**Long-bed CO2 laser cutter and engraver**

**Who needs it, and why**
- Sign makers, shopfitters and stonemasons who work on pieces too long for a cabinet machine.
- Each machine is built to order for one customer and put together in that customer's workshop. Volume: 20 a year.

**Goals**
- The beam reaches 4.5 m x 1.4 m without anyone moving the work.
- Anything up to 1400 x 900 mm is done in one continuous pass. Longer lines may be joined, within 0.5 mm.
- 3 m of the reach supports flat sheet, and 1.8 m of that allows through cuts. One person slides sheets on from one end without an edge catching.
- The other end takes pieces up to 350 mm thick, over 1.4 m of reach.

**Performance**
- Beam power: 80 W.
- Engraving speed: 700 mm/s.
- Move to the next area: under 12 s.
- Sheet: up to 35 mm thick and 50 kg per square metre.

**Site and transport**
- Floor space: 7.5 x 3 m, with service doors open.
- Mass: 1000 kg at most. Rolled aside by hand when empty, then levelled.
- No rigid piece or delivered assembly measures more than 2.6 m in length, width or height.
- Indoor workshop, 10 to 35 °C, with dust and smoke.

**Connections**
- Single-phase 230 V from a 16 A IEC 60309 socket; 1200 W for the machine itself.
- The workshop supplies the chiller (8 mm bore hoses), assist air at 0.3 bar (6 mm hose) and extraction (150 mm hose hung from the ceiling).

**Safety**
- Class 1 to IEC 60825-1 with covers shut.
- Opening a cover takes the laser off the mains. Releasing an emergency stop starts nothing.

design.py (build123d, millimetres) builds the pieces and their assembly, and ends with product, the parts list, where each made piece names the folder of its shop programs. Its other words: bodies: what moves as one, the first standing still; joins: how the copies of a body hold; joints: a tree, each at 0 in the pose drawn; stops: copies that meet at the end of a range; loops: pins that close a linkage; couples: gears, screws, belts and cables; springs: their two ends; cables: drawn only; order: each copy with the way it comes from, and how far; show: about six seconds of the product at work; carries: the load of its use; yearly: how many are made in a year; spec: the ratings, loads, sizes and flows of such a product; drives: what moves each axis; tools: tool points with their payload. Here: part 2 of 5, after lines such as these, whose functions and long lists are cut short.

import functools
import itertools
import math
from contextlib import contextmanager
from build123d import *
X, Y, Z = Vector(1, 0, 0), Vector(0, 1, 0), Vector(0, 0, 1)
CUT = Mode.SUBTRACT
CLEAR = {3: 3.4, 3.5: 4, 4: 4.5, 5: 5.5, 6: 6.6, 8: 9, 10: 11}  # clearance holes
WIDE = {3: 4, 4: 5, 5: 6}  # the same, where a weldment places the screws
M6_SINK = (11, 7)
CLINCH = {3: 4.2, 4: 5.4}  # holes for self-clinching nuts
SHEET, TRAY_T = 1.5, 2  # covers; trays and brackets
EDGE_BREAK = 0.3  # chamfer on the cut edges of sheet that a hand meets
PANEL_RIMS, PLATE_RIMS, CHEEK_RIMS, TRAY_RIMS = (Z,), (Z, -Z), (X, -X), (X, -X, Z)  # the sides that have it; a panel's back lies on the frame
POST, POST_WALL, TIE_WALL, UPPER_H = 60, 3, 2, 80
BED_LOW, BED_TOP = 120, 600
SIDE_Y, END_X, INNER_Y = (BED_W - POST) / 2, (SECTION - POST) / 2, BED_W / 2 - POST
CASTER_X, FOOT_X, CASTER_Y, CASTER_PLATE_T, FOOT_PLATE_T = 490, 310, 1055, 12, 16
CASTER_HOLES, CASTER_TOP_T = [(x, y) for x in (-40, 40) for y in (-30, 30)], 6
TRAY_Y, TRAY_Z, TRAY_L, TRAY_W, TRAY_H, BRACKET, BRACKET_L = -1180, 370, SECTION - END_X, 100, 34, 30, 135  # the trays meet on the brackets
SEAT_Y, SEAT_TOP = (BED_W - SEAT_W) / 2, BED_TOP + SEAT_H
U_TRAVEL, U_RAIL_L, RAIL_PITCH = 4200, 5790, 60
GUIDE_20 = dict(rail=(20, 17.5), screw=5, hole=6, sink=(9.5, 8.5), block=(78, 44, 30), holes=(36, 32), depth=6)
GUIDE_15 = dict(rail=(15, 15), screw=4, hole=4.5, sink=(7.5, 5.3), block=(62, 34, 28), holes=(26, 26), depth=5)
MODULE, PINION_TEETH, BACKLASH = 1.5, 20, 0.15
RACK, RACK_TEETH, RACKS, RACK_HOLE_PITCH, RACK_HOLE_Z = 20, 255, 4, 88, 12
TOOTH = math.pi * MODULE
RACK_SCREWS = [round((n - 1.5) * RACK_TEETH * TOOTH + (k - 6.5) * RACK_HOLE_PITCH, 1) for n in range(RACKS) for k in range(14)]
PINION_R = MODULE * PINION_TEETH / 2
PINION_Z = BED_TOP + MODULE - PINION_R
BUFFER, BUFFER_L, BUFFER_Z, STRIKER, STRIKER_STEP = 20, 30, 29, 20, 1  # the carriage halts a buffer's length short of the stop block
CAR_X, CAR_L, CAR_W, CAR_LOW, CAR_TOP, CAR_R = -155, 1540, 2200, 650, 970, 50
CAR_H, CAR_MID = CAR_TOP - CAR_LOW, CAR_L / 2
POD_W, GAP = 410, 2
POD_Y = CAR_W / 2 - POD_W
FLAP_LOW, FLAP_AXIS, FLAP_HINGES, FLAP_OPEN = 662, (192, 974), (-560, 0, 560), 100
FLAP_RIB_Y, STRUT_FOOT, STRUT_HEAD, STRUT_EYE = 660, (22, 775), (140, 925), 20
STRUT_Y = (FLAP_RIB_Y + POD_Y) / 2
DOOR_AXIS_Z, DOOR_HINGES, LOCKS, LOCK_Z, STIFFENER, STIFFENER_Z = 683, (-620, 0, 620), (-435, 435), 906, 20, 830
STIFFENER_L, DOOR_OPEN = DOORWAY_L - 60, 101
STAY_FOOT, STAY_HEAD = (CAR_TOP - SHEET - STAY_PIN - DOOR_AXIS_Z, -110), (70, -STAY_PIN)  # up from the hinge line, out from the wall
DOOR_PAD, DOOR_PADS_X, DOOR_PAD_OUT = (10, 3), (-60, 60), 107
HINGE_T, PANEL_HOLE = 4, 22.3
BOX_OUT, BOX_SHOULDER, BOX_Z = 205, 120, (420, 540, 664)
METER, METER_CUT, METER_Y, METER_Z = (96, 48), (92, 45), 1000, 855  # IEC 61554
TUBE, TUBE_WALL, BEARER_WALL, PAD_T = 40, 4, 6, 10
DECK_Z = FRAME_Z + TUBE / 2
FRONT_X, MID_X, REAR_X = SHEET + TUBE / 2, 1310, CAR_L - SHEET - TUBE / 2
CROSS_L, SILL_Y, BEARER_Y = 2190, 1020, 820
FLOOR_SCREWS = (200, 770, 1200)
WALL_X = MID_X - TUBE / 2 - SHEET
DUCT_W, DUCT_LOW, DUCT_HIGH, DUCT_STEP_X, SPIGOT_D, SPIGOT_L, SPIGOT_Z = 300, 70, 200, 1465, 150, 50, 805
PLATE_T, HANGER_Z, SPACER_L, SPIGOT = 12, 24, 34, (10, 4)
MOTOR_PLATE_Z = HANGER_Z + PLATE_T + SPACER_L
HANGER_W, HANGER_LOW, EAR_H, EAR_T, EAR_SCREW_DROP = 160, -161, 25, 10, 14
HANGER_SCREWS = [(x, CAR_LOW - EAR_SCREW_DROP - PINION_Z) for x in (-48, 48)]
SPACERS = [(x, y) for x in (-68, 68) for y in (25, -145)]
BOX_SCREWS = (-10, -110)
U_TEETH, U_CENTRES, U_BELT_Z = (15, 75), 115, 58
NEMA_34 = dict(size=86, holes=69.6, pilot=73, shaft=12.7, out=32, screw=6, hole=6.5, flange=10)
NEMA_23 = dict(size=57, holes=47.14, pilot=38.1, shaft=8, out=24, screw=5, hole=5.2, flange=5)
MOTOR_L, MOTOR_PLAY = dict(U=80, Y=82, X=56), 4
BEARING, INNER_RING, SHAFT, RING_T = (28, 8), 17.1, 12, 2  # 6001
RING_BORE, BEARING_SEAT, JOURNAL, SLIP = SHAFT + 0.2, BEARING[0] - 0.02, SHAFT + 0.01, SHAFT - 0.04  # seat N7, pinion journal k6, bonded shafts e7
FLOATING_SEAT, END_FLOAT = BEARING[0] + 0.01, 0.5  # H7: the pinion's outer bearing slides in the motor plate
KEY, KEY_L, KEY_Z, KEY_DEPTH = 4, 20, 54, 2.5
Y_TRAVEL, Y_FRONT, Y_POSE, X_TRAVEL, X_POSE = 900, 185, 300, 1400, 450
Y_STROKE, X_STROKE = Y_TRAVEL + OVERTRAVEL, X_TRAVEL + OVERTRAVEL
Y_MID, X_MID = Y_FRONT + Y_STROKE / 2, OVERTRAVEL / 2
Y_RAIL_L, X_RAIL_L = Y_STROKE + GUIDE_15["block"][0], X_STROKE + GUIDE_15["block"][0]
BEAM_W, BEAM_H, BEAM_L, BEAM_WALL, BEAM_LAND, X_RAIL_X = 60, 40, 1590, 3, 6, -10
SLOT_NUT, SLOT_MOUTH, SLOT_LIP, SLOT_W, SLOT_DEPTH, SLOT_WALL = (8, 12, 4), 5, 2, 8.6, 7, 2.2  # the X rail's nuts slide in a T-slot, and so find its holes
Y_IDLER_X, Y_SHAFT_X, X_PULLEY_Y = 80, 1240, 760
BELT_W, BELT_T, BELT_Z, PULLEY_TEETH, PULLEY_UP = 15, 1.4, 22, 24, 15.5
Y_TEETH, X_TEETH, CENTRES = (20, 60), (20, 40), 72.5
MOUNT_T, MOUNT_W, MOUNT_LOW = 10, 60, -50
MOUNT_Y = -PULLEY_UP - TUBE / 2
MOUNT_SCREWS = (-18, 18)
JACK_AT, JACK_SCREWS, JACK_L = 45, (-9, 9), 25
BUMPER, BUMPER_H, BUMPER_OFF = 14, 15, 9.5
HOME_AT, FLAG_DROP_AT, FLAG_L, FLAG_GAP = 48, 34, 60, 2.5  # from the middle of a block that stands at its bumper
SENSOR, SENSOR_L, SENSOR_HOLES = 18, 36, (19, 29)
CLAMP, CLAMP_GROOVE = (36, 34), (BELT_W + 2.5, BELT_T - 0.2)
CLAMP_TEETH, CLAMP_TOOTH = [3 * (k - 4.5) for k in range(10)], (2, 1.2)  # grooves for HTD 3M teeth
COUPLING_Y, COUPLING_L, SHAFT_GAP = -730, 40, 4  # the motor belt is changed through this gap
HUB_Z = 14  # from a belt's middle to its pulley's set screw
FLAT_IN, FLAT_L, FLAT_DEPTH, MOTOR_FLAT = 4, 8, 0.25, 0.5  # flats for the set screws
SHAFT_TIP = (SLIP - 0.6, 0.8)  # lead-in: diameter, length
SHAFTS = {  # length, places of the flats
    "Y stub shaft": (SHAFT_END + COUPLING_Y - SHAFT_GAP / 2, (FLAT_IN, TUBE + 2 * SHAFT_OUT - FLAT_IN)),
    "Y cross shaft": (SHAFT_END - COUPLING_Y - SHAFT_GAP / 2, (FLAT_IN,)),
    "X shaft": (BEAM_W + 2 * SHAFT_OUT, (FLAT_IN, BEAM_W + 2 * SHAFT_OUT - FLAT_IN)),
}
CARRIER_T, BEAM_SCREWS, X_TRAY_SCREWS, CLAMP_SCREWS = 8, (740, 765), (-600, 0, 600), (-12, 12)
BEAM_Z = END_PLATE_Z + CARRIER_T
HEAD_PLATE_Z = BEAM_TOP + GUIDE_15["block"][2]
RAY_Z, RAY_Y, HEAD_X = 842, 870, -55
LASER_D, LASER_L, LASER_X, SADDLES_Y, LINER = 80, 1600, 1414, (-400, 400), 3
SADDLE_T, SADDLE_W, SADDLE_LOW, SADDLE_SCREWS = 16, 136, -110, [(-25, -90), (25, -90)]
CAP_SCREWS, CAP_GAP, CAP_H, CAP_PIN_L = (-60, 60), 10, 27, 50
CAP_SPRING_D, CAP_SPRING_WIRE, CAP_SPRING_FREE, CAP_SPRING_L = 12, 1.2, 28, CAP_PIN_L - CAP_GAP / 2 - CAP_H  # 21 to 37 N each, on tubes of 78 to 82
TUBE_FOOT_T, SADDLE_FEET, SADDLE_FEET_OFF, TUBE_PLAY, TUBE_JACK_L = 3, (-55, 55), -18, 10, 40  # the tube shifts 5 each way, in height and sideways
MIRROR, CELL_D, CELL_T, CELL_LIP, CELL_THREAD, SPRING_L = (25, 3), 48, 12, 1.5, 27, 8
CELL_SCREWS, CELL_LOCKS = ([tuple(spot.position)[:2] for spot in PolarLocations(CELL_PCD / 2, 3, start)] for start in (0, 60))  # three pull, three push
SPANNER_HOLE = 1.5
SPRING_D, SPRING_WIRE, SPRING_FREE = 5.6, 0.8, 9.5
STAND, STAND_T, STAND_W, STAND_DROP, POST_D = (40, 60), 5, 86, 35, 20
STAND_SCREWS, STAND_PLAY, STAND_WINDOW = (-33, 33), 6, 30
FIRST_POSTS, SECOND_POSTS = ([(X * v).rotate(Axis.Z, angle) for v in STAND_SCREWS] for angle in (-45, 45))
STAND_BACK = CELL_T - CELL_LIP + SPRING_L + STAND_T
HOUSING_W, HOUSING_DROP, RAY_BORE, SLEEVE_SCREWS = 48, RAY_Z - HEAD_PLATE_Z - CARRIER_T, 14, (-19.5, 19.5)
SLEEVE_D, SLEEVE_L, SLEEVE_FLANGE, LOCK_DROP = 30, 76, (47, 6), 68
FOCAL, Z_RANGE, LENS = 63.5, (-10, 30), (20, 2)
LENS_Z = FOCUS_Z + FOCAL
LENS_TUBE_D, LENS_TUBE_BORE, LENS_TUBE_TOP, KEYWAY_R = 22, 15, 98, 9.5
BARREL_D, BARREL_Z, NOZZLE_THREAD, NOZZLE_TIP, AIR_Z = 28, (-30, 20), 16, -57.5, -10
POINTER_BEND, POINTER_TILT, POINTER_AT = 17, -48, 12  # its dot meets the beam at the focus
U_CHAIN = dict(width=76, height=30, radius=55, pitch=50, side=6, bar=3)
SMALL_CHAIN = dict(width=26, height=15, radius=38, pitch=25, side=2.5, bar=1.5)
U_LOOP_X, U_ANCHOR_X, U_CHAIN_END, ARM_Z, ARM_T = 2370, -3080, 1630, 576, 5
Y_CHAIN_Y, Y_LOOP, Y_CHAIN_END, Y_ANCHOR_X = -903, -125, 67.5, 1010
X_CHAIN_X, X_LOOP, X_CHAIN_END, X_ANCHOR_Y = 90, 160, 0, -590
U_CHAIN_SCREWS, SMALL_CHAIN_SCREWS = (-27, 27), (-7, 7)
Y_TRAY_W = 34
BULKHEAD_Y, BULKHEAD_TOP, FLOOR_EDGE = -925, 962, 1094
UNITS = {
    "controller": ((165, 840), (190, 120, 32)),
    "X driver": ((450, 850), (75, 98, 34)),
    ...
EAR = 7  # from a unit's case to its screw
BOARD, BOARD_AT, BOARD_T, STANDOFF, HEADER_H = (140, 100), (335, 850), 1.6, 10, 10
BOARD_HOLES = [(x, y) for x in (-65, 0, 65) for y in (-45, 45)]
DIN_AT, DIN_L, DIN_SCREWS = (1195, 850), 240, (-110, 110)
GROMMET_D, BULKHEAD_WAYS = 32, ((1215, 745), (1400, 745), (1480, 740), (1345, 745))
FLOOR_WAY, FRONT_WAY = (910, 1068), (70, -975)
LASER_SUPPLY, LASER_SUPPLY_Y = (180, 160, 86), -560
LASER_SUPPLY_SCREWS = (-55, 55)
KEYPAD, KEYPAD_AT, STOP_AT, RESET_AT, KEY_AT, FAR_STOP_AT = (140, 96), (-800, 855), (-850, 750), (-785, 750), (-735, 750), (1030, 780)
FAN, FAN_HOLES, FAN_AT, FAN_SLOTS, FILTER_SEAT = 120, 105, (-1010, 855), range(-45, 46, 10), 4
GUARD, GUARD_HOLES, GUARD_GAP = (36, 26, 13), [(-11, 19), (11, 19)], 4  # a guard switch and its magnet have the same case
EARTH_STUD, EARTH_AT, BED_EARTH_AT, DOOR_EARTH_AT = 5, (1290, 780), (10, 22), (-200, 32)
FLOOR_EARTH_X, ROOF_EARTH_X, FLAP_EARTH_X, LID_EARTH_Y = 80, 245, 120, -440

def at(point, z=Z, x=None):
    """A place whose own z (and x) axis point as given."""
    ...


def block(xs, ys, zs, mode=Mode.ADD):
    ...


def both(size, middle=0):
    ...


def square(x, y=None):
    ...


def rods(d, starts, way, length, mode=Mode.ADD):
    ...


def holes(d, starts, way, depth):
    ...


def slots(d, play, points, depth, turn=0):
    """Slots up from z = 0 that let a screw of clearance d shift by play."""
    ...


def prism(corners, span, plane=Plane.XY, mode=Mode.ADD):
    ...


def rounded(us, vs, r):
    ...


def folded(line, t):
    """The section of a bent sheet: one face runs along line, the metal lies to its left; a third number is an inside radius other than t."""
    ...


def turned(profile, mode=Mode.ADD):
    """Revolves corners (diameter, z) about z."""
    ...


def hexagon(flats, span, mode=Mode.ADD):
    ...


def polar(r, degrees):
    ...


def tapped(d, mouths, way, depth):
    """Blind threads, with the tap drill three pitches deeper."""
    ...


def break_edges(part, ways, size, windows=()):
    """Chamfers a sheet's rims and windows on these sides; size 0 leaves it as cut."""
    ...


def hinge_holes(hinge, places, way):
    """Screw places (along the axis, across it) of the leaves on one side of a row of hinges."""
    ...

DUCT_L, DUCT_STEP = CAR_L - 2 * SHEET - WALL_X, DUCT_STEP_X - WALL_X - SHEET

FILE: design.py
def make_duct_pan():  # leads the fumes under the tube
    with BuildPart() as p:
        prism(folded([(-DUCT_W / 2, DUCT_HIGH), (-DUCT_W / 2, 0), (DUCT_W / 2, 0), (DUCT_W / 2, DUCT_HIGH)], SHEET), (0, DUCT_L), Plane.YZ)
        block((0, DUCT_STEP - 4), both(DUCT_W), (DUCT_LOW + 4, DUCT_HIGH), CUT)
    return p.part


def make_duct_lid():
    with BuildPart() as p:
        prism(folded([(DUCT_L, DUCT_HIGH - 4), (DUCT_STEP, DUCT_HIGH - 4), (DUCT_STEP, DUCT_LOW), (0, DUCT_LOW)], SHEET), both(DUCT_W - 2 * SHEET), Plane.XZ)
    return p.part


def box_line():
    """The side box's outline (up from the pinion, out from the bed)."""
    low, knee, top = (z - PINION_Z for z in BOX_Z)
    return [(top, 1), (top, BOX_SHOULDER), (knee, BOX_OUT), (low, BOX_OUT), (low, HANGER_Z)]


def make_box_wrap():
    with BuildPart() as p:
        prism(folded(box_line(), SHEET), both(HANGER_W), Plane.YZ)
    return p.part


def make_box_cheek(edge=EDGE_BREAK):
    line, step = box_line(), SEAT_TOP + 4 - PINION_Z
    with BuildPart() as p:
        prism([line[0], *[(*c, 2 * SHEET) for c in line[1:4]], line[4], (step, HANGER_Z), (step, 1)], both(SHEET), Plane.YZ)
        holes(CLEAR[4], [(-SHEET / 2, y, HANGER_Z + PLATE_T / 2) for y in BOX_SCREWS], X, SHEET)
        break_edges(p.part, CHEEK_RIMS, edge)
    return p.part


def unit_screws(name):
    (x, z), (_, h, _) = UNITS[name]
    return [(x, v) for v in both(h + 2 * EAR, z)]


BULKHEAD_NUTS = [s for name in UNITS for s in unit_screws(name)] + [(DIN_AT[0] + x, DIN_AT[1]) for x in DIN_SCREWS]


def make_bulkhead():
    """Carries the electrics and floors their bay; its origin is on the chassis, at the carriage's front."""
    top, face = BULKHEAD_TOP - DECK_Z, lambda places: [(x, 0, z - DECK_Z) for x, z in places]
    with BuildPart() as p:
        prism(folded([(-FLOOR_EDGE - BULKHEAD_Y, 0), (0, 0), (0, top)], TRAY_T), (5, CAR_L - 5), Plane.YZ)
        for x, way in ((5, 1), (CAR_L - 5, -1)):
            prism([(x, top - 30), (x + way * 30, top), (x, top)], (0, TRAY_T), Plane.XZ, CUT)
        holes(CLINCH[4], face(BULKHEAD_NUTS), -Y, TRAY_T)
        holes(EARTH_STUD, face([EARTH_AT]), -Y, TRAY_T)
        holes(EARTH_STUD, [(CAR_MID - FLOOR_EARTH_X, -SIDE_Y - BULKHEAD_Y)], Z, TRAY_T)
        holes(CLINCH[3], face((BOARD_AT[0] + x, BOARD_AT[1] + z) for x, z in BOARD_HOLES), -Y, TRAY_T)
        holes(GROMMET_D, face(BULKHEAD_WAYS), -Y, TRAY_T)
        holes(GROMMET_D, [(FLOOR_WAY[0], -FLOOR_WAY[1] - BULKHEAD_Y), (FRONT_WAY[0], FRONT_WAY[1] - BULKHEAD_Y)], Z, TRAY_T)
        holes(WIDE[4], [(x, -SILL_Y - BULKHEAD_Y) for x in FLOOR_SCREWS], Z, TRAY_T)
        slots(6, 40, [(x, -42) for x in range(120, 300, 14)], TRAY_T, 90)  # the fan's filtered air leaves here, and keeps the smoke out
        for x in range(1420, 1500, 14):  # some of it goes on through the tube's bay
            prism(rounded(both(6, x), both(80, FAN_AT[1] - DECK_Z), 2), (0, TRAY_T), Plane.XZ, CUT)
    return p.part


def make_pod_floor():
    inner, neck, outer, step, end = -BULKHEAD_Y - 30 - SILL_Y, -TUBE / 2, FLOOR_EDGE - SILL_Y, WALL_X - 5, CAR_L - 5
    with BuildPart() as p:
        prism([(5, inner, 3), (step, inner, 3), (step, neck, 3), (end, neck, 3), (end, outer, 3), (5, outer, 3)], (0, TRAY_T))
        holes(WIDE[4], [(x, 0) for x in FLOOR_SCREWS], Z, TRAY_T)
        holes(GROMMET_D, [(FLOOR_WAY[0], FLOOR_WAY[1] - SILL_Y)], Z, TRAY_T)
        holes(EARTH_STUD, [(CAR_MID + FLOOR_EARTH_X, SIDE_Y - SILL_Y)], Z, TRAY_T)
    return p.part


# ---------------------------------------------------------------- drives


def bearing_seat(face, way, t, seat=BEARING_SEAT, play=0):
    """Pocket for a 6001 bearing, with a shoulder that touches its outer ring only."""
    holes(seat, [(0, 0, face)], way, BEARING[1] + play)
    holes(BEARING[0] - 4, [(0, 0, face)], way, t)
    turned([(0, face), (seat + 0.8, face), (seat, face + 0.4 * way.Z), (0, face + 0.4 * way.Z)], CUT)


def motor_slots(motor, y, t):
    """A NEMA flange's pilot and screws, slotted to tension the belt."""
    slots(motor["pilot"] + 0.4, MOTOR_PLAY, [(0, y)], t, 90)
    slots(CLEAR[motor["screw"]], MOTOR_PLAY, [(u, y + v) for u, v in square(motor["holes"])], t, 90)


def make_hanger():
    with BuildPart() as p:
        right = [(HANGER_W / 2, HANGER_LOW, 5), (HANGER_W / 2, 34, 5), (56, CAR_LOW - GAP - PINION_Z, 5)]  # the motor's lead passes over the corner
        prism(right + [(-c[0], *c[1:]) for c in right[::-1]], (0, PLATE_T))
        bearing_seat(PLATE_T, -Z, PLATE_T)
        slots(CLEAR[8], 3, HANGER_SCREWS, PLATE_T, 90)  # these set the mesh
        holes(6, SPACERS, Z, PLATE_T)
        holes(SPIGOT[0], [(*s, PLATE_T) for s in SPACERS], -Z, SPIGOT[1])
        for way in (-1, 1):
            tapped(4, [(way * HANGER_W / 2, y, PLATE_T / 2) for y in BOX_SCREWS], -way * X, 10)
    return p.part


U_MOTOR_SCREWS = [(u, v - U_CENTRES) for u, v in square(NEMA_34["holes"])]


def make_u_motor_plate():
    with BuildPart() as p:
        prism(rounded(both(HANGER_W - 4), (HANGER_LOW, 37), 5), (0, PLATE_T))
        bearing_seat(0, Z, PLATE_T, FLOATING_SEAT, END_FLOAT)
        motor_slots(NEMA_34, -U_CENTRES, PLATE_T)
        slots(M6_SINK[0], MOTOR_PLAY, U_MOTOR_SCREWS, M6_SINK[1], 90)  # the heads lie below the face that the belt passes
        holes(CLEAR[6], SPACERS, Z, PLATE_T)
        holes(SPIGOT[0], SPACERS, Z, SPIGOT[1])
    return p.part


def make_spacer():
    pilot, out = SPIGOT[0] - 0.04, SPIGOT[1] - 0.5
    with BuildPart() as p:
        turned([(CLEAR[6], -out), (pilot - 0.8, -out), (pilot, 0.4 - out), (pilot, 0), (16, 0), (16, SPACER_L), (pilot, SPACER_L), (pilot, SPACER_L + out - 0.4), (pilot - 0.8, SPACER_L + out), (CLEAR[6], SPACER_L + out)])
    return p.part


PINION_FACE = (5, RACK)  # its end runs clear of the bed's welded side


def make_pinion_shaft():
    base, root, tip = PINION_R * math.cos(math.radians(20)), PINION_R - 1.25 * MODULE, PINION_R + MODULE
    involute = lambda r: math.degrees(math.tan(math.acos(base / r)) - math.acos(base / r))
    half = lambda r: math.degrees((TOOTH / 2 - BACKLASH) / 2 / PINION_R) + involute(PINION_R) - involute(max(r, base))
    step, shoulder, end = 360 / PINION_TEETH, HANGER_Z + PLATE_T - BEARING[1], MOTOR_PLATE_Z + BEARING[1] + 1
    with BuildPart() as p:
        with BuildSketch(Plane.XY.offset(PINION_FACE[0])):
            with BuildLine():
                for k in range(PINION_TEETH):
                    for s in (-1, 1):
                        Line(*[polar(r, k * step + s * half(r)) for r in (root, base)])
                        ThreePointArc(*[polar(r, k * step + s * half(r)) for r in (base, PINION_R, tip)])
                    ThreePointArc(*[polar(tip, k * step + s * half(tip)) for s in (-1, 0, 1)])
                    ThreePointArc(*[polar(root, k * step + a) for a in (half(root), step / 2, step - half(root))])
            make_face()
        extrude(amount=PINION_FACE[1] - PINION_FACE[0], dir=Z)
        turned([(0, RACK), (16, RACK), (16, shoulder), (JOURNAL, shoulder), (JOURNAL, end - 0.8), (SHAFT - 1, end), (0, end)])
        with BuildSketch(Plane.YZ.offset(SHAFT / 2)):  # DIN 6885 keyway
            with Locations((0, KEY_Z)):
                SlotOverall(KEY_L, KEY, rotation=90)
        extrude(amount=-KEY_DEPTH, mode=CUT)
    return p.part


def make_distance_ring():
    with BuildPart() as p:
        turned([(RING_BORE, 0), (16, 0), (16, RING_T), (RING_BORE, RING_T)])
    return p.part


MOUNT_HOLES = [(x, MOUNT_Y) for x in MOUNT_SCREWS]


def mount(half, top):
    """A plate that stands on the side of a bearer or the beam, about the pulley's axis."""
    w = MOUNT_W / 2
    prism([(-w, MOUNT_LOW, 3), (w, MOUNT_LOW, 3), (w, -22, 5), (half, top, 6), (-half, top, 6), (-w, -22, 5)], (0, MOUNT_T))


def make_bearing_plate():
    with BuildPart() as p:
        mount(18, 20)
        bearing_seat(MOUNT_T, -Z, MOUNT_T)
        holes(CLEAR[5], MOUNT_HOLES, Z, MOUNT_T)
    return p.part


def make_motor_plate():
    with BuildPart() as p:
        prism(rounded(both(MOUNT_W), (MOUNT_LOW, CENTRES + 33), 3), (0, MOUNT_T))
        bearing_seat(MOUNT_T, -Z, MOUNT_T)
        motor_slots(NEMA_23, CENTRES, MOUNT_T)
        holes(CLEAR[5], MOUNT_HOLES, Z, MOUNT_T)
    return p.part


def make_idler_plate():
    with BuildPart() as p:
        mount(10, 10)
        holes(6, [(0, 0)], Z, MOUNT_T)
        slots(CLEAR[5], 8, MOUNT_HOLES, MOUNT_T)
    return p.part


def make_jack_block():
    """Its screw pushes the idler plate to tension the belt."""
    with BuildPart() as p:
        block(both(12), both(30), (0, MOUNT_T))
        holes(CLEAR[4], [(0, y) for y in JACK_SCREWS], Z, MOUNT_T)
        holes(5, [(-6, 0, MOUNT_T / 2)], X, 12)
    return p.part


def shaft(length, flats):
    """A length of ground shafting. It slides into its bearings and is bonded there; the pulleys and distance rings set it endwise."""
    tip, lead = SHAFT_TIP
    with BuildPart() as p:
        turned([(0, 0), (tip, 0), (SLIP, lead), (SLIP, length - lead), (tip, length), (0, length)])
        for z in flats:
            block(both(SHAFT), (SHAFT / 2 - FLAT_DEPTH, SHAFT), both(FLAT_L, z), CUT)
    return p.part


def make_y_stub_shaft():
    return shaft(*SHAFTS["Y stub shaft"])


def make_y_cross_shaft():
    return shaft(*SHAFTS["Y cross shaft"])


def make_x_shaft():
    return shaft(*SHAFTS["X shaft"])


def make_belt_clamp():
    with BuildPart() as p:
        prism(rounded(both(CLAMP[0]), both(CLAMP[1]), 2), (-CARRIER_T, 0))
        block(both(CLAMP[0]), both(CLAMP_GROOVE[0]), (-CLAMP_GROOVE[1], 0), CUT)  # squeezes both belt ends
        slots(CLAMP_TOOTH[0], BELT_W, [(x, 0) for x in CLAMP_TEETH], -CLAMP_GROOVE[1] - CLAMP_TOOTH[1], 90)
        holes(4, [(0, y) for y in CLAMP_SCREWS], -Z, CARRIER_T)
    return p.part


X_BUMPERS = [(X_RAIL_X - BUMPER_OFF, y) for y in both(X_RAIL_L + BUMPER, X_MID)]
X_SENSOR_X, X_SENSOR_Y = 0, X_MID + X_STROKE / 2 + HOME_AT  # beside the T-slot


def beam_outline():
    """The extrusion's outside, with the T-slot under the rail."""
    w, h = BEAM_W / 2, BEAM_H / 2
    flank = [(SLOT_MOUTH / 2, h), (SLOT_MOUTH / 2, h - SLOT_LIP), (SLOT_W / 2, h - SLOT_LIP), (SLOT_W / 2, h - SLOT_DEPTH)]
    return [(-w, -h), (w, -h), (w, h), *[(X_RAIL_X + u, z) for u, z in flank], *[(X_RAIL_X - u, z) for u, z in flank[::-1]], (-w, h)]


def beam_void():
    """The extrusion's hollow, with thick lands under the rail, at both sides and along the bottom."""
    side, thin, thick = BEAM_W / 2 - BEAM_LAND, BEAM_H / 2 - BEAM_WALL, BEAM_H / 2 - BEAM_LAND
    (left, right), under = both(SLOT_W + 2 * SLOT_WALL, X_RAIL_X), BEAM_H / 2 - SLOT_DEPTH - SLOT_WALL
    round_slot = [(right, thick), (right, under), (left, under), (left, thick)]
    return [(-side, -thin), (-9, -thin), (-6, -thick), (6, -thick), (9, -thin), (side, -thin), (side, thin), (6, thin), (3, thick), *round_slot, (-side, thick)]


def make_beam():
    w, h = BEAM_W / 2, BEAM_H / 2
    with BuildPart() as p:
        prism(beam_outline(), both(BEAM_L), Plane.XZ)
        prism(beam_void(), both(BEAM_L), Plane.XZ, CUT)
        holes(5, [(x, y, h) for x, y in X_BUMPERS], -Z, BEAM_LAND)
        holes(3, [(X_SENSOR_X, X_SENSOR_Y + y, h) for y in SENSOR_HOLES], -Z, BEAM_LAND)
        holes(5, [(0, y, -h) for y in (*X_TRAY_SCREWS, *BEAM_SCREWS, *(-y for y in BEAM_SCREWS))], Z, BEAM_LAND)
        holes(5, [(w, y + u, 0) for y in (-X_PULLEY_Y, X_PULLEY_Y) for u in MOUNT_SCREWS], -X, BEAM_LAND)
        holes(5, [(-w, u - X_PULLEY_Y, 0) for u in MOUNT_SCREWS], X, BEAM_LAND)
        holes(4, [(w, X_PULLEY_Y - JACK_AT, z) for z in JACK_SCREWS], -X, BEAM_LAND)
    return p.part


def make_end_plate():
    """Joins the beam to a Y block, about the block's middle, with y outward."""
    out, inner = RAY_Y - BEARER_Y, BEAM_SCREWS[0] - 15 - BEARER_Y
    with BuildPart() as p:
        ear = [(-20, out + 36, 10), (-38, out + 36, 10), (HEAD_X - 36, 33, 10), (HEAD_X - 36, 14, 10), (-74, 14, 10), (-56, 26, 7), (-30, 26, 7)]  # carries the mirror's two posts
        prism([(-30, inner, 4), (30, inner, 4), (30, out + 15, 4), *ear], (0, CARRIER_T))
        holes(CLEAR[4], square(*GUIDE_15["holes"]) + [(0, TUBE / 2 + BELT_Z + y) for y in CLAMP_SCREWS], Z, CARRIER_T)  # HGH15CA block, belt clamp
        holes(CLEAR[5], [(0, y - BEARER_Y) for y in BEAM_SCREWS], Z, CARRIER_T)
        holes(8, [Vector(HEAD_X, out) + v for v in (Vector(), *SECOND_POSTS)], Z, CARRIER_T)  # chain bracket, mirror posts
    return p.part


HALF_LINK = SMALL_CHAIN["pitch"] / 2
X_END_HOLES = [(X_CHAIN_X + x, X_CHAIN_END + HALF_LINK) for x in SMALL_CHAIN_SCREWS]
X_ANCHOR_HOLES = [(X_CHAIN_X + x, X_ANCHOR_Y + HALF_LINK) for x in SMALL_CHAIN_SCREWS]
Y_END_HOLES = [(Y_CHAIN_END - HALF_LINK + HEAD_X, Y_CHAIN_Y + RAY_Y + y) for y in SMALL_CHAIN_SCREWS]
Y_ANCHOR_HOLES = [(Y_ANCHOR_X - HALF_LINK, y) for y in SMALL_CHAIN_SCREWS]
Y_BRACKET_H = DECK_Z + TRAY_T + 2 * SMALL_CHAIN["radius"] - BEAM_Z


def make_head_plate():
    with BuildPart() as p:
        prism(rounded((HEAD_X - 25, X_CHAIN_X + 15), both(48), 4), (0, CARRIER_T))
        holes(CLEAR[4], [(X_RAIL_X + x, y) for x, y in square(*GUIDE_15["holes"])], Z, CARRIER_T)  # HGH15CA block
        holes(CLEAR[4], [(BEAM_W / 2 + BELT_Z + x, 0) for x in CLAMP_SCREWS] + [(HEAD_X + x, 0) for x in SLEEVE_SCREWS], Z, CARRIER_T)
        holes(RAY_BORE, [(HEAD_X, 0)], Z, CARRIER_T)
        holes(3, X_END_HOLES, Z, CARRIER_T)
    return p.part


def make_home_flag():
    """Lies under two of a block's screws, and reaches over the bumper to the home sensor."""
    low, screw = SENSOR + FLAG_GAP - GUIDE_15["block"][2] - CARRIER_T, square(*GUIDE_15["holes"])[2:]
    with BuildPart() as p:
        prism(folded([(6, 0), (FLAG_DROP_AT, 0), (FLAG_DROP_AT, low), (FLAG_L, low)], SHEET), both(38), Plane.XZ)
        holes(CLEAR[4], screw, Z, SHEET)
    return p.part


def make_x_chain_tray():
    edge = X_CHAIN_X + SMALL_CHAIN["width"] / 2 + 5
    with BuildPart() as p:
        prism(folded([(-12, -TRAY_T), (edge, -TRAY_T), (edge, 14)], TRAY_T), both(X_TRAVEL + 40), Plane.XZ)
        holes(CLEAR[5], [(0, y) for y in X_TRAY_SCREWS], -Z, TRAY_T)
        holes(CLINCH[3], X_ANCHOR_HOLES, -Z, TRAY_T)
    return p.part


def make_y_chain_tray():
    w = Y_TRAY_W / 2
    with BuildPart() as p:
        prism(folded([(-w, 16), (-w, 0), (w, 0), (w, 16)], TRAY_T), (8, MID_X + 15), Plane.YZ)
        holes(CLEAR[4], [(FRONT_X, 0), (MID_X, 0)], Z, TRAY_T)
        holes(CLINCH[3], Y_ANCHOR_HOLES, Z, TRAY_T)
    return p.part


def make_y_chain_bracket():
    with BuildPart() as p:
        prism(folded([(-48, Y_BRACKET_H - TRAY_T), (-17, Y_BRACKET_H - TRAY_T), (-17, 0), (13, 0)], TRAY_T), both(26), Plane.YZ)
        holes(CLEAR[8], [(0, 0)], Z, TRAY_T)
        holes(CLINCH[3], [(*h, Y_BRACKET_H) for h in Y_END_HOLES], -Z, TRAY_T)
    return p.part


# ---------------------------------------------------------------- optics

CRADLE_R = LASER_D / 2 + LINER - 0.4  # the flanks press so far into the liner
VEE_DEPTH, VEE_HALF = CRADLE_R * math.sqrt(2), LASER_D / 2 + 2 * LINER


def vee_jaw(way, back):
    """A plate with a 90 degree vee, above (1) or below (-1) the tube's axis; back: the right half of its far edge."""
    right = [(VEE_HALF, way * (VEE_DEPTH - VEE_HALF), 8), (VEE_HALF, way * CAP_GAP / 2), (SADDLE_W / 2, way * CAP_GAP / 2), *back]
    corners = [(0, way * VEE_DEPTH, 20)] + right + [(-c[0], *c[1:]) for c in right[::-1]]
    prism(corners[::way], both(SADDLE_T))


def make_tube_foot():
    """About the tube's axis, with y up; slots in its foot shift the tube sideways, and those in its upright let it rise."""
    low, back, half = DECK_Z - RAY_Z, SADDLE_T / 2 + TUBE_FOOT_T, SADDLE_FEET[1] + 15
    with BuildPart() as p:
        prism(folded([(SADDLE_SCREWS[0][1] + 20, back), (low, back), (low, SADDLE_FEET_OFF - 12)], TUBE_FOOT_T), both(2 * half), Plane.YZ)
        slots(CLEAR[6], TUBE_PLAY, SADDLE_SCREWS, back, 90)
        with BuildSketch(Plane.XZ.offset(-low)):
            with Locations(*[(x, SADDLE_FEET_OFF) for x in SADDLE_FEET]):
                SlotCenterToCenter(TUBE_PLAY, CLEAR[5])
        extrude(amount=-TUBE_FOOT_T, mode=CUT)
    return p.part


def make_tube_saddle():
    with BuildPart() as p:
        vee_jaw(-1, [(SADDLE_W / 2, -32, 10), (38, -62, 15), (38, SADDLE_LOW, 3)])
        holes(6, [(*s, -SADDLE_T / 2) for s in SADDLE_SCREWS], Z, SADDLE_T)
        tapped(6, [(x, -CAP_GAP / 2, 0) for x in CAP_SCREWS], -Y, 12)
        tapped(5, [(0, SADDLE_LOW, 0)], Y, 22)  # for the jack screw
    return p.part


def make_tube_cap():
    with BuildPart() as p:
        vee_jaw(1, [(SADDLE_W / 2, CAP_H), (49, CAP_H, 7), (12, 64, 10)])
        holes(CLEAR[8], [(x, 0, 0) for x in CAP_SCREWS], Y, CAP_H)
    return p.part


def make_cap_spring():
    with BuildPart() as p:
        rods(CAP_SPRING_D, [(0, 0)], Z, CAP_SPRING_L)
        holes(CAP_SPRING_D - 2 * CAP_SPRING_WIRE, [(0, 0)], Z, CAP_SPRING_L)
    return p.part


MIRROR_BACK = CELL_LIP + MIRROR[1]


def mirror_cell(threaded, clear=()):
    """Holds a 25 x 3 mirror against its lip; the beam meets it from below."""
    seat, core = MIRROR[0] + 0.2, CELL_THREAD - 1
    with BuildPart() as p:
        turned([(22, 0), (CELL_D, 0), (CELL_D, CELL_T), (CELL_THREAD, CELL_T), (CELL_THREAD, 6), (core, 6), (core, 4), (seat, 4), (seat, CELL_LIP), (22, CELL_LIP)])
        holes(3, threaded, Z, CELL_T)
        if clear:
            holes(CLEAR[3], clear, Z, CELL_T)
    return p.part


def make_mirror_cell():
    return mirror_cell(CELL_SCREWS)


def make_head_cell():
    return mirror_cell(CELL_LOCKS, CELL_SCREWS)


def make_mirror_ring():
    with BuildPart() as p:
        turned([(16, MIRROR_BACK), (24.5, MIRROR_BACK), (24.5, 7), (CELL_THREAD, 7), (CELL_THREAD, CELL_T), (16, CELL_T)])
        holes(SPANNER_HOLE, [(x, 0, MIRROR_BACK) for x in both(20)], Z, CELL_T)  # for a pin spanner
    return p.part


def make_mirror_stand():
    """About the mirror's face, with x up and z to the back."""
    with BuildPart() as p:
        block((-STAND_DROP, STAND[1] - STAND_DROP), both(STAND_W), (STAND_BACK - STAND_T, STAND_BACK))
        block((-STAND_DROP, STAND_T - STAND_DROP), both(STAND_W), (STAND_BACK - STAND[0], STAND_BACK))
        holes(CLEAR[3], [(*s, STAND_BACK) for s in CELL_SCREWS], -Z, STAND_T)
        holes(3, [(*s, STAND_BACK) for s in CELL_LOCKS], -Z, STAND_T)
        holes(STAND_WINDOW, [(0, 0, STAND_BACK)], -Z, STAND_T)  # ring and mirror come out through it
        with BuildSketch(Plane.YZ.offset(-STAND_DROP)):
            with Locations(*[(y, 0) for y in STAND_SCREWS]):
                SlotCenterToCenter(STAND_PLAY, CLEAR[6], rotation=90)  # these shift the beam sideways
        extrude(amount=STAND_T, mode=CUT)
    return p.part


POST_STUD, POST_TAP, TOMMY_HOLE = 8, 14, 4.5


def mirror_post(foot):
    high = RAY_Z - STAND_DROP - foot
    with BuildPart() as p:
        rods(POST_D, [(0, 0)], Z, high)
        tapped(POST_STUD, [(0, 0)], Z, POST_TAP)
        tapped(6, [(0, 0, high)], -Z, POST_TAP)
        holes(TOMMY_HOLE, [(0, -POST_D / 2, high / 2)], Y, POST_D)
    return p.part


def make_first_post():
    return mirror_post(DECK_Z)


def make_second_post():
    return mirror_post(BEAM_Z)


def make_mirror_spring():
    with BuildPart() as p:
        rods(SPRING_D, [(0, 0)], Z, SPRING_L)
        holes(SPRING_D - 2 * SPRING_WIRE, [(0, 0)], Z, SPRING_L)
    return p.part


HEAD_MIRROR = at((0, 0, 0), Z - Y, -X)  # the third mirror, with z to its back


def make_mirror_housing():
    """About the point where the beam turns down."""
    slant, d = (CELL_LIP + SPRING_L) * math.sqrt(2), HOUSING_DROP
    with BuildPart() as p:
        prism([(-14, -d), (d, -d), (d, 14), (14 + slant, 14), (-14, -14 - slant)], both(HOUSING_W), Plane.YZ)
        holes(RAY_BORE, [(0, 0, 0)], Y, d)
        holes(RAY_BORE, [(0, 0, 0)], -Z, d)
        tapped(3, [(HEAD_MIRROR * Pos(*s, -CELL_LIP - SPRING_L)).position for s in CELL_SCREWS], Y - Z, 7)
        tapped(4, [(x, 0, -d) for x in SLEEVE_SCREWS], Z, 8)
    return p.part


def make_focus_sleeve():
    flange, t = SLEEVE_FLANGE
    with BuildPart() as p:
        turned([(LENS_TUBE_D, 0), (flange, 0), (flange, -t), (SLEEVE_D, -t), (SLEEVE_D, -SLEEVE_L), (LENS_TUBE_D + 1, -SLEEVE_L), (LENS_TUBE_D, 0.5 - SLEEVE_L)])
        holes(CLEAR[4], [(x, 0) for x in SLEEVE_SCREWS], -Z, t)
        holes(4, [(0, -SLEEVE_D / 2, -LOCK_DROP)], Y, SLEEVE_D)  # thumb screw and stop screw
    return p.part


LOCK_ON_TUBE = HEAD_PLATE_Z - LOCK_DROP - LENS_Z
KEYWAY_Z = (LOCK_ON_TUBE - Z_RANGE[1], LOCK_ON_TUBE - Z_RANGE[0])

def make_lens_tube():
    """Like the barrel, ring and nozzle it is drawn about the lens's underside."""
    d, seat = LENS_TUBE_D - 0.06, BARREL_Z[1]
    with BuildPart() as p:
        turned([(LENS_TUBE_BORE, 11), (20.6, 11), (LENS_TUBE_D, 11.7), (LENS_TUBE_D, seat - 2), (20.4, seat - 2), (20.4, seat), (26, seat), (26, seat + 3), (d, seat + 3), (d, LENS_TUBE_TOP - 1), (d - 1, LENS_TUBE_TOP), (LENS_TUBE_BORE, LENS_TUBE_TOP)])
        with BuildSketch(Plane.XZ.offset(-KEYWAY_R)):
            with Locations((0, sum(KEYWAY_Z) / 2)):
                SlotCenterToCenter(KEYWAY_Z[1] - KEYWAY_Z[0] - 0.2, 4.2, rotation=90)
        extrude(amount=-3, mode=CUT)
    return p.part


def make_lens_barrel():
    (low, top), seat, core = BARREL_Z, LENS[0] + 0.2, LENS_TUBE_D - 1
    with BuildPart() as p:
        turned([(NOZZLE_THREAD, low), (BARREL_D, low), (BARREL_D, top), (LENS_TUBE_D, top), (LENS_TUBE_D, 3.5), (core, 3.5), (core, 1.5), (seat, 1.5), (seat, 0), (LENS_TUBE_BORE, 0), (LENS_TUBE_BORE, low + 10), (NOZZLE_THREAD, low + 10)])
        holes(5, [(0, 0, AIR_Z)], -X, BARREL_D)
    return p.part


def make_lens_ring():
    with BuildPart() as p:
        turned([(RAY_BORE, LENS[1]), (19.6, LENS[1]), (19.6, 4.5), (LENS_TUBE_D, 4.5), (LENS_TUBE_D, 9), (RAY_BORE, 9)])
        holes(SPANNER_HOLE, [(x, 0, LENS[1]) for x in both(16.8)], Z, 7)  # for a pin spanner
    return p.part


def make_nozzle():
    seat = BARREL_Z[0] - TRAY_T
    with BuildPart() as p:
        turned([(3, NOZZLE_TIP), (6, NOZZLE_TIP), (22, seat - 8), (22, seat), (14.4, seat), (14.4, seat + 2), (NOZZLE_THREAD, seat + 2), (NOZZLE_THREAD, seat + 8.3), (14.6, seat + 9), (9, seat + 9), (9, -50), (3, -51.8)])
    return p.part


POINTER_WAY = Vector(0, *polar(1, POINTER_TILT + 90))
POINTER_SEAT = Vector(0, POINTER_BEND, 0) + Vector(0, *polar(POINTER_AT, POINTER_TILT))


def make_pointer_bracket():
    tip = Vector(POINTER_BEND, 0) + Vector(polar(POINTER_AT + 10, POINTER_TILT))
    with BuildPart() as p:
        prism(folded([(-13, 0), (POINTER_BEND, 0), (tip.X, tip.Y)], TRAY_T), both(26), Plane.YZ)
        holes(NOZZLE_THREAD + 0.3, [(0, 0)], Z, TRAY_T)
        holes(8.3, [POINTER_SEAT], POINTER_WAY, TRAY_T)
    return p.part


def make_interlock_board():
    with BuildPart() as p:
        block(both(BOARD[0]), both(BOARD[1]), (0, BOARD_T))
        holes(3.2, BOARD_HOLES, Z, BOARD_T)
    return p.part


# ---------------------------------------------------------------- bought units


def make_caster_fork():
    top = BED_LOW - CASTER_PLATE_T
    with BuildPart() as p:
        prism(rounded(both(100), both(85), 8), (top - CASTER_TOP_T, top))
        holes(CLEAR[8], [(*h, top) for h in CASTER_HOLES], -Z, CASTER_TOP_T)
        rods(70, [(0, 0, top - CASTER_TOP_T)], -Z, 16)
        for y in (-23, 19):
            prism([(-22, top - 18), (22, top - 18), (-10, 26, 8), (-40, 26, 8)], (y, y + 4), Plane.XZ)
        rods(12, [(-25, -26, 37.5)], Y, 52)
    return p.part


def make_caster_wheel():
    with BuildPart() as p:
        rods(75, [(-25, -18, 37.5)], Y, 36)
        fillet(p.edges().filter_by(GeomType.CIRCLE), 5)
        holes(12, [(-25, -18, 37.5)], Y, 36)
    return p.part


def make_levelling_foot():
    with BuildPart() as p:
        turned([(0, 0), (80, 0), (80, 5), (30, 16), (16, 16), (16, 140), (0, 140)])
        hexagon(19, (16, 28))
    return p.part


def tube_plug(w, h, wall):
    with BuildPart() as p:
        prism(rounded(both(w), both(h), 1.5 * wall), (0, 3))
        prism(rounded(both(w - 2 * wall + 0.06), both(h - 2 * wall + 0.06), wall), (-14, 0))
        block(both(w - 4 * wall), both(h - 4 * wall), (-14, 0), CUT)
    return p.part


def make_upper_plug():
    return tube_plug(POST, UPPER_H, POST_WALL)


def make_lower_plug():
    return tube_plug(POST, POST, POST_WALL)


def make_bracket_plug():
    return tube_plug(BRACKET, BRACKET, TIE_WALL)


def make_stiffener_plug():
    return tube_plug(STIFFENER, STIFFENER, TIE_WALL)


def rail_section(guide, play=0):
    w, h = guide["rail"][0] / 2 + play, guide["rail"][1] + play
    right = [(w, 0), (w, h - 10), (w - 2, h - 8), (w - 2, h - 6 - 2 * play), (w, h - 4 - 2 * play), (w, h)]
    return right + [(-u, v) for u, v in right[::-1]]


def guide_rail(guide, length, count):
    mouths = [((k - (count - 1) / 2) * RAIL_PITCH, 0, guide["rail"][1]) for k in range(count)]
    with BuildPart() as p:
        prism(rail_section(guide), both(length), Plane.YZ)
        holes(guide["hole"], mouths, -Z, guide["rail"][1])
        holes(guide["sink"][0], mouths, -Z, guide["sink"][1])
    return p.part


def guide_block(guide):
    length, w, h = guide["block"]
    with BuildPart() as p:
        block(both(length - 22), both(w), (4.5, h))
        block(both(length), both(w - 1), (4.5, h - 1))  # end caps with wipers
        prism(rail_section(guide, 0.03), both(length), Plane.YZ, CUT)
        holes(guide["screw"], [(*s, h) for s in square(*guide["holes"])], -Z, guide["depth"] + 1.5)
    return p.part


def make_u_rail():
    return guide_rail(GUIDE_20, U_RAIL_L, 97)


def make_u_block():
    return guide_block(GUIDE_20)


def make_y_rail():
    return guide_rail(GUIDE_15, Y_RAIL_L, 16)


def make_x_rail():
    return guide_rail(GUIDE_15, X_RAIL_L, 25)


def make_small_block():
    return guide_block(GUIDE_15)


def make_rack():
    """Four lengths butted end to end, teeth down; its back lies at y = 0."""
    count, depth, lean = RACKS * RACK_TEETH, 2.25 * MODULE, math.tan(math.radians(20))
    tip, root = TOOTH / 4 - MODULE * lean, TOOTH / 4 + 1.25 * MODULE * lean
    teeth = [((k - (count - 1) / 2) * TOOTH + u, v) for k in range(count) for u, v in ((-root, depth), (-tip, 0), (tip, 0), (root, depth))]
    with BuildPart() as p:
        prism(teeth + [(teeth[-1][0], RACK), (teeth[0][0], RACK)], (0, RACK), Plane.XZ)
        with Locations(*[at((x, -RACK, RACK_HOLE_Z), -Y) for x in RACK_SCREWS]):
            CounterBoreHole(CLEAR[6] / 2, M6_SINK[0] / 2, M6_SINK[1], RACK)
    return p.part


def make_buffer():
    with BuildPart() as p:
        rods(BUFFER, [(0, 0)], Z, BUFFER_L)
        rods(6, [(0, 0)], -Z, 15)
    return p.part


def make_bumper():
    with BuildPart() as p:
        turned([(5.2, 0), (BUMPER, 0), (BUMPER, BUMPER_H), (5.2, BUMPER_H)])
    return p.part


@functools.cache
def cable_chain(big, lower, upper, rise=0):
    """A chain about its loop's centre: both runs lead toward -x, and the upper one climbs by rise to a level end."""
    c, screws, d = (U_CHAIN, U_CHAIN_SCREWS, CLEAR[4]) if big else (SMALL_CHAIN, SMALL_CHAIN_SCREWS, CLEAR[3])
    r, h, pitch, inside = c["radius"], c["height"], c["pitch"], c["width"] - 2 * c["side"]

    def band(t):
        climb = [(-pitch, r + t / 2, 200), (2 * pitch - upper, r + rise + t / 2, 200)] if rise else []
        return folded([(-lower, -r - t / 2), (r + t / 2, -r - t / 2, r - t / 2 - 0.1), (r + t / 2, r + t / 2, r - t / 2 - 0.1), *climb, (-upper, r + rise + t / 2)], t)

    climbed = lambda x: r + rise * min(max((-x - pitch) / (upper - 3 * pitch), 0), 1)
    links = [Pos((k + 0.5) * pitch - lower, 0, -r) for k in range(int(lower / pitch))]
    links += [Pos(x, 0, climbed(x)) for x in ((k + 0.5) * pitch - upper for k in range(int(upper / pitch)))]
    links += [Rot(0, a, 0) * Pos(0, 0, r) for a in (25, 75)]
    with BuildPart() as p:
        prism(band(h), both(c["width"]), Plane.XZ)
        prism(band(h - 2 * c["bar"]), both(inside), Plane.XZ, CUT)
        with Locations(*links):
            with Locations((0, 0, h / 2)):
                Box(pitch / 2, inside, h, mode=CUT)  # gaps between the cross bars
                Box(pitch / 5, c["width"], h / 2, mode=CUT)  # joints of the side links
        holes(d, [(pitch / 2 - lower, y, -r) for y in screws], -Z, h)
        holes(d, [(pitch / 2 - upper, y, r + rise) for y in screws], -Z, h)
    return p.part, h / 2 - r


def make_chain_part(sizes, keep):
    whole, level = cable_chain(*sizes)
    with BuildPart() as p:
        add(whole)
        split(bisect_by=Plane.XY.offset(level + 0.5), keep=keep)
    return p.part


U_LOOP_Z = TRAY_Z + TRAY_T + U_CHAIN["height"] / 2 + U_CHAIN["radius"]
U_CHAIN_SIZES = (True, U_LOOP_X - U_ANCHOR_X, U_LOOP_X - CAR_X - U_CHAIN_END, ARM_Z + ARM_T + U_CHAIN["height"] / 2 - U_LOOP_Z - U_CHAIN["radius"])
Y_CHAIN_SIZES = (False, Y_ANCHOR_X - Y_FRONT - Y_POSE - Y_LOOP, Y_CHAIN_END - Y_LOOP)
X_CHAIN_SIZES = (False, X_POSE + X_LOOP - X_ANCHOR_Y, X_LOOP - X_CHAIN_END)


def make_stepper(motor, length):
    """Its flange is at z = 0, and its lead leaves by a socket on the +x side."""
    h, waist, t = motor["size"] / 2, motor["holes"] - 3 * motor["screw"], motor["flange"]
    with BuildPart() as p:
        prism(rounded(both(2 * h), both(2 * h), h / 8), (-t, 0))
        for sizes in ((2 * h, waist), (waist, 2 * h)):
            prism(rounded(*map(both, sizes), 2), (-length, -t))
        rods(motor["pilot"], [(0, 0)], Z, 1.6)
        block((h, h + 6), both(16), (4 - length, 16 - length))
        holes(motor["hole"], square(motor["holes"]), -Z, t)
        holes(motor["shaft"] + 0.06, [(0, 0, 2)], -Z, length - 2)
        holes(h + 0.4, [(0, 0, -11.9)], -Z, length - 23.8)
    return p.part


def make_stepper_rotor(motor, length):
    r = motor["shaft"] / 2
    with BuildPart() as p:
        rods(2 * r, [(0, 0, motor["out"])], -Z, motor["out"] + length - 5)
        rods(motor["size"] / 2, [(0, 0, -12)], -Z, length - 24)
        block(both(2 * r), (r - MOTOR_FLAT, r), (3, motor["out"]), CUT)
    return p.part


def pulley_r(teeth, pitch):
    """Outside radius of an HTD pulley."""
    return round(teeth * pitch / (2 * math.pi) - (0.38 if pitch == 3 else 0.57), 1)


def make_pulley(teeth, pitch, bore):
    """About the belt's middle, its hub toward +z and its set screws toward +y and -x."""
    r, keyed = pulley_r(teeth, pitch), teeth == U_TEETH[1]
    with BuildPart() as p:
        with BuildSketch():
            Circle(r)
            with PolarLocations(r - 0.1 * pitch, teeth):
                Circle(0.3 * pitch, mode=CUT)
        extrude(amount=10 if keyed else 8.5, both=True)
        rods(bore + (18 if keyed else 10), [(0, 0, 10)], Z, 10 if keyed else 8)
        if keyed:
            block((0, bore / 2 + 1.8), both(KEY), (-10, 20), CUT)
            holes(26, [(*polar(36, a), -10) for a in range(0, 360, 60)], Z, 20)
        else:
            rods(2 * r + 5, [(0, 0, -10), (0, 0, 8.5)], Z, 1.5)
        holes(bore, [(0, 0, -10)], Z, 30)
        for way in (Y, -X):
            holes(4, [(0, 0, HUB_Z)], way, 16)
    return p.part


def make_idler():
    d = 2 * pulley_r(PULLEY_TEETH, 3)
    with BuildPart() as p:
        turned([(8.04, -11.9), (12, -11.9), (12, -10), (d + 5, -10), (d + 5, -8.5), (d, -8.5), (d, 8.5), (d + 5, 8.5), (d + 5, 10), (12, 10), (12, 12.9), (8.04, 12.9)])
    return p.part


def make_belt(teeth, pitch, centres):
    """Round a pulley at the origin and one at y = centres; its teeth are left off."""
    with BuildPart() as p:
        for t, mode in ((BELT_T, Mode.ADD), (0, CUT)):
            far, near = (pulley_r(n, pitch) + t for n in teeth)
            lean = math.degrees(math.asin((near - far) / centres))
            low = [Vector(polar(near, a)) for a in (180 - lean, 270, lean)]
            high = [Vector(polar(far, a)) + Y * centres for a in (lean, 90, 180 - lean)]
            with BuildSketch():
                with BuildLine():
                    ThreePointArc(*low)
                    Line(low[2], high[0])
                    ThreePointArc(*high)
                    Line(high[2], low[0])
                make_face()
            extrude(amount=BELT_W / 2, both=True, mode=mode)
    return p.part


COUPLING_SCREWS = [(10.5, 6, z) for z in both(COUPLING_L / 2)]


def make_coupling():
    with BuildPart() as p:
        turned([(SHAFT, -COUPLING_L / 2), (30, -COUPLING_L / 2), (30, COUPLING_L / 2), (SHAFT, COUPLING_L / 2)])
        block((0, 15), both(1.5), both(COUPLING_L), CUT)
        holes(7.5, COUPLING_SCREWS, Y, 10)
        holes(CLEAR[4], COUPLING_SCREWS, -Y, 6)
        holes(4, COUPLING_SCREWS, -Y, 20)
    return p.part


def make_ring(bore, outside, t):
    with BuildPart() as p:
        turned([(bore, 0), (outside, 0), (outside, t), (bore, t)])
    return p.part


def make_bearing_ring(bore, outside):
    with BuildPart() as p:
        turned([(bore, 0), (outside, 0), (outside, BEARING[1]), (bore, BEARING[1])])
        chamfer([e for e in p.edges().filter_by(GeomType.CIRCLE) if round(2 * e.radius, 1) in (SHAFT, BEARING[0])], 0.3)
    return p.part


def make_key():
    with BuildPart() as p:
        with BuildSketch():
            SlotOverall(KEY_L, KEY)
        extrude(amount=KEY)
    return p.part


def make_hinge_leaf(hinge, fixed, pack=0):
    """About its pin, along x. The fixed leaf lies toward -y with both outer knuckles and the pin; pack lowers its seat."""
    length, way, third = hinge["length"], -1 if fixed else 1, hinge["length"] / 3
    with BuildPart() as p:
        prism(rounded(both(length), sorted((way * 2, way * hinge["leaf"])), 1.5), (-HINGE_T, 0))
        rods(2 * HINGE_T, [(-length / 2, 0, 0)], X, length)
        if pack:
            block(both(length - 3), (-6, -hinge["leaf"]), (-HINGE_T - pack, -HINGE_T))
        for xs in [both(third + 0.4)] if fixed else [(-length, -third / 2), (third / 2, length)]:
            block(xs, both(2 * HINGE_T + 1), both(2 * HINGE_T + 1), CUT)
        rods(3 if fixed else 3.1, [(-length / 2, 0, 0)], X, length, Mode.ADD if fixed else CUT)
        holes(CLEAR[3.5], hinge_holes(hinge, (0,), way), -Z, HINGE_T + pack)
    return p.part


def make_lock_body():
    with BuildPart() as p:
        turned([(12.1, -14), (22, -14), (22, 0), (28, 0), (26, 4), (12.1, 4)])
    return p.part


def make_lock_barrel():
    with BuildPart() as p:
        turned([(0, -15), (16, -15), (16, -14.1), (12, -14.1), (12, 4.1), (15, 4.1), (15, 5), (0, 5)])
        block(both(6), both(6), (-17.3, -15))
        prism([(-4, 5), (4, 5), (4, 10), (11, 14), (11, 32, 6), (-11, 32, 6), (-11, 14), (-4, 10)], both(2.5), Plane.YZ)  # the key
        holes(4, [(0, 0, -17.3)], Z, 10)
    return p.part


def make_lock_tongue():
    """Cranked to bear behind the pod's wall."""
    grip = -2 * SHEET
    with BuildPart() as p:
        prism([(-8, -17.5), (23.5, -17.5), (23.5, grip - 2.5), (32, grip - 2.5), (32, grip), (21, grip), (21, -15), (-8, -15)], both(16), Plane.YZ)
        block(both(6), both(6), (-18, -15), CUT)
        for s in (-1, 1):  # lead-ins draw the door shut
            prism([(s * 3, grip), (s * 8, grip), (s * 8, grip - 1.2)], (-32, -21), Plane.XZ, CUT)
    return p.part


def strut_eye(z, way):
    seat = POD_Y - STRUT_Y - 0.2
    rods(14, [(0, way * seat, z)], -way * Y, STRUT_EYE - 0.4)
    holes(8.1, [(0, way * seat, z)], -way * Y, 2 * seat)


def make_strut_cylinder(length):
    with BuildPart() as p:
        turned([(0, 5), (8, 5), (8, 14), (15, 16), (15, length - 30), (6.1, length - 30), (6.1, length - 45), (12.1, length - 45), (12.1, 20), (0, 20)])
        strut_eye(0, 1)
    return p.part


def stroke(pivot, foot, head, angle):
    """How much a strut grows when its head swings about the pivot."""
    return (Vector(pivot) + (Vector(head) - Vector(pivot)).rotate(Axis.Z, angle) - Vector(foot)).length - math.dist(foot, head)


STRUT_STROKE = stroke(FLAP_AXIS, STRUT_FOOT, STRUT_HEAD, -FLAP_OPEN)
STAY_STROKE = stroke((0, SHEET + HINGE_T), STAY_FOOT, STAY_HEAD, DOOR_OPEN)


def make_strut_rod(length, travel):
    """Its piston meets the cylinder's guide when the flap or door is fully open."""
    piston = length - 45 - travel
    with BuildPart() as p:
        turned([(0, piston - 12), (12, piston - 12), (12, piston), (6, piston), (6, length - 5), (0, length - 5)])
        strut_eye(length, -1)
    return p.part


TUBE_PORT, TUBE_PIN, TUBE_NECK = LASER_L / 2 - 50, LASER_L / 2 - 20, 36


def make_laser_tube():
    """Along z, the beam leaving at +z; water nipples and terminals point to +y."""
    end = LASER_L / 2
    with BuildPart() as p:
        turned([(0, -end), (TUBE_NECK, -end), (TUBE_NECK, 65 - end), (LASER_D, 95 - end), (LASER_D, end - 95), (TUBE_NECK, end - 65), (TUBE_NECK, end), (16, end), (16, end - 5), (0, end - 5)])
        rods(8, [(0, 0, z) for z in (-TUBE_PORT, TUBE_PORT)], Y, 30)
        rods(6, [(0, 0, z) for z in (-TUBE_PIN, TUBE_PIN)], Y, 26)
    return p.part


def make_tube_liner():
    with BuildPart() as p:
        turned([(LASER_D, -10), (LASER_D + 2 * LINER, -10), (LASER_D + 2 * LINER, 10), (LASER_D, 10)])
    return p.part


def make_disc(d, t):
    with BuildPart() as p:
        rods(d, [(0, 0)], Z, t)
    return p.part


def make_door_pad():
    with BuildPart() as p:
        rods(DOOR_PAD[0], [(0, 0)], -Z, DOOR_PAD[1])
    return p.part


def make_air_elbow():
    with BuildPart() as p:
        rods(5, [(0, 0)], -Z, 4)
        hexagon(8, (0, 4))
        rods(10, [(0, 0, 4)], Z, 14)
        rods(11, [(-3, 0, 11)], X, 21)
        holes(2.5, [(0, 0, -4)], Z, 15)
        holes(6, [(-1, 0, 11)], X, 20)
    return p.part


def make_pointer():
    with BuildPart() as p:
        turned([(0, -7), (3, -7), (3, -8), (8, -8), (8, 0), (10, 0), (10, 16), (0, 16)])
    return p.part


def make_sensor():
    """Lies on z = 0, and senses upward at the end x = 0."""
    with BuildPart() as p:
        block((0, SENSOR_L), both(SENSOR), (0, SENSOR))
        holes(CLEAR[3], [(x, 0) for x in SENSOR_HOLES], Z, SENSOR)
    return p.part


def make_guard_case():
    """A guard switch or its magnet; it lies on z = 0, with its active edge at y = 0."""
    with BuildPart() as p:
        prism(rounded(both(GUARD[0]), (0, GUARD[1]), 2), (0, GUARD[2]))
        holes(CLEAR[4], GUARD_HOLES, Z, GUARD[2])
    return p.part


def make_unit(name, fins=0):
    """A cased unit with a screw ear above and below, and a terminal strip along its lower front edge."""
    w, h, d = UNITS[name][1]
    with BuildPart() as p:
        block(both(w), both(h), (0, d))
        block(both(w / 2), both(h + 4 * EAR - 2), (0, 2))
        block(both(w - 10), (2 - h / 2, 14 - h / 2), (d, d + 8))
        for k in range(fins):
            block(both(4, (k - (fins - 1) / 2) * 8), (24 - h / 2, h / 2), (d - 10, d), CUT)
        holes(CLEAR[4], [(0, y) for y in both(h + 2 * EAR)], Z, 2)
    return p.part


LASER_SUPPLY_HOLES = [(x, y) for x in both(REAR_X - MID_X) for y in LASER_SUPPLY_SCREWS]


def make_laser_supply():
    length, w, h = LASER_SUPPLY
    with BuildPart() as p:
        block(both(length), both(w), (0, h))
        block(both(REAR_X - MID_X + 16), both(w), (0, 2))
        for x in range(-60, 61, 12):
            block(both(5, x), both(w - 50), (h - 2, h), CUT)
        holes(CLEAR[4], LASER_SUPPLY_HOLES, Z, 2)
    return p.part


def make_din_rail():  # EN 60715, 35 x 7.5
    right = [(13.5, 0), (13.5, 6.5), (17.5, 6.5), (17.5, 7.5), (12.5, 7.5), (12.5, 1)]
    with BuildPart() as p:
        prism(right + [(-u, v) for u, v in right[::-1]], both(DIN_L), Plane.YZ)
        holes(CLEAR[4], [(x, 0) for x in DIN_SCREWS], Z, 1)
    return p.part


def make_din_unit(w, h, d):
    """Its catches hook behind the rail's lips; its terminals are on the shoulders at z = 45."""
    right = [(h / 2, 4.5), (h / 2, 45), (h / 4, 45), (h / 4, d)]
    foot = [(17.6, 4.5), (17, 6.5), (17.5, 6.5), (17.5, 7.5)]
    with BuildPart() as p:
        prism(right + [(-u, v) for u, v in right[::-1]], both(w), Plane.YZ)
        prism(foot + [(-u, v) for u, v in foot[::-1]], both(w), Plane.YZ, CUT)
    return p.part


def make_keypad():
    with BuildPart() as p:
        block(both(KEYPAD[0] - 21), both(KEYPAD[1] - 9), (-24, 0))
        prism(rounded(both(KEYPAD[0]), both(KEYPAD[1]), 3), (0, 4))
        holes(CLEAR[3.5], [(x, 0) for x in both(KEYPAD[0] - 9)], Z, 4)
        block((-55, 10), (-10, 36), (3, 4), CUT)
        with Locations(*[(x, y, 4.5) for x in (24, 38, 52) for y in (-28, -10, 8, 26)]):
            Box(10, 12, 1)
    return p.part


def make_meter():
    w, h = METER_CUT[0] / 2, METER_CUT[1] / 2
    with BuildPart() as p:
        block(both(2 * w - 0.4), both(2 * h - 0.4), (-30, 0))
        prism(rounded(both(METER[0]), both(METER[1]), 1), (0, 4))
        prism([(1 - w, -12), (w - 1, -12), (w + 0.5, -SHEET), (-w - 0.5, -SHEET)], both(12), Plane.XZ)  # its spring catches
        block(both(64), both(30), (3, 4), CUT)
    return p.part


def make_panel_switch(head, high):
    """A 22 mm panel switch, its contact block below."""
    with BuildPart() as p:
        turned([(0, -40), (20, -40), (20, -14), (22, -14), (22, 0), (28, 0), (28, 3), (18, 3), (18, high / 2), (head, high / 2), (head, high - 2), (head - 6, high), (0, high)])
    return p.part
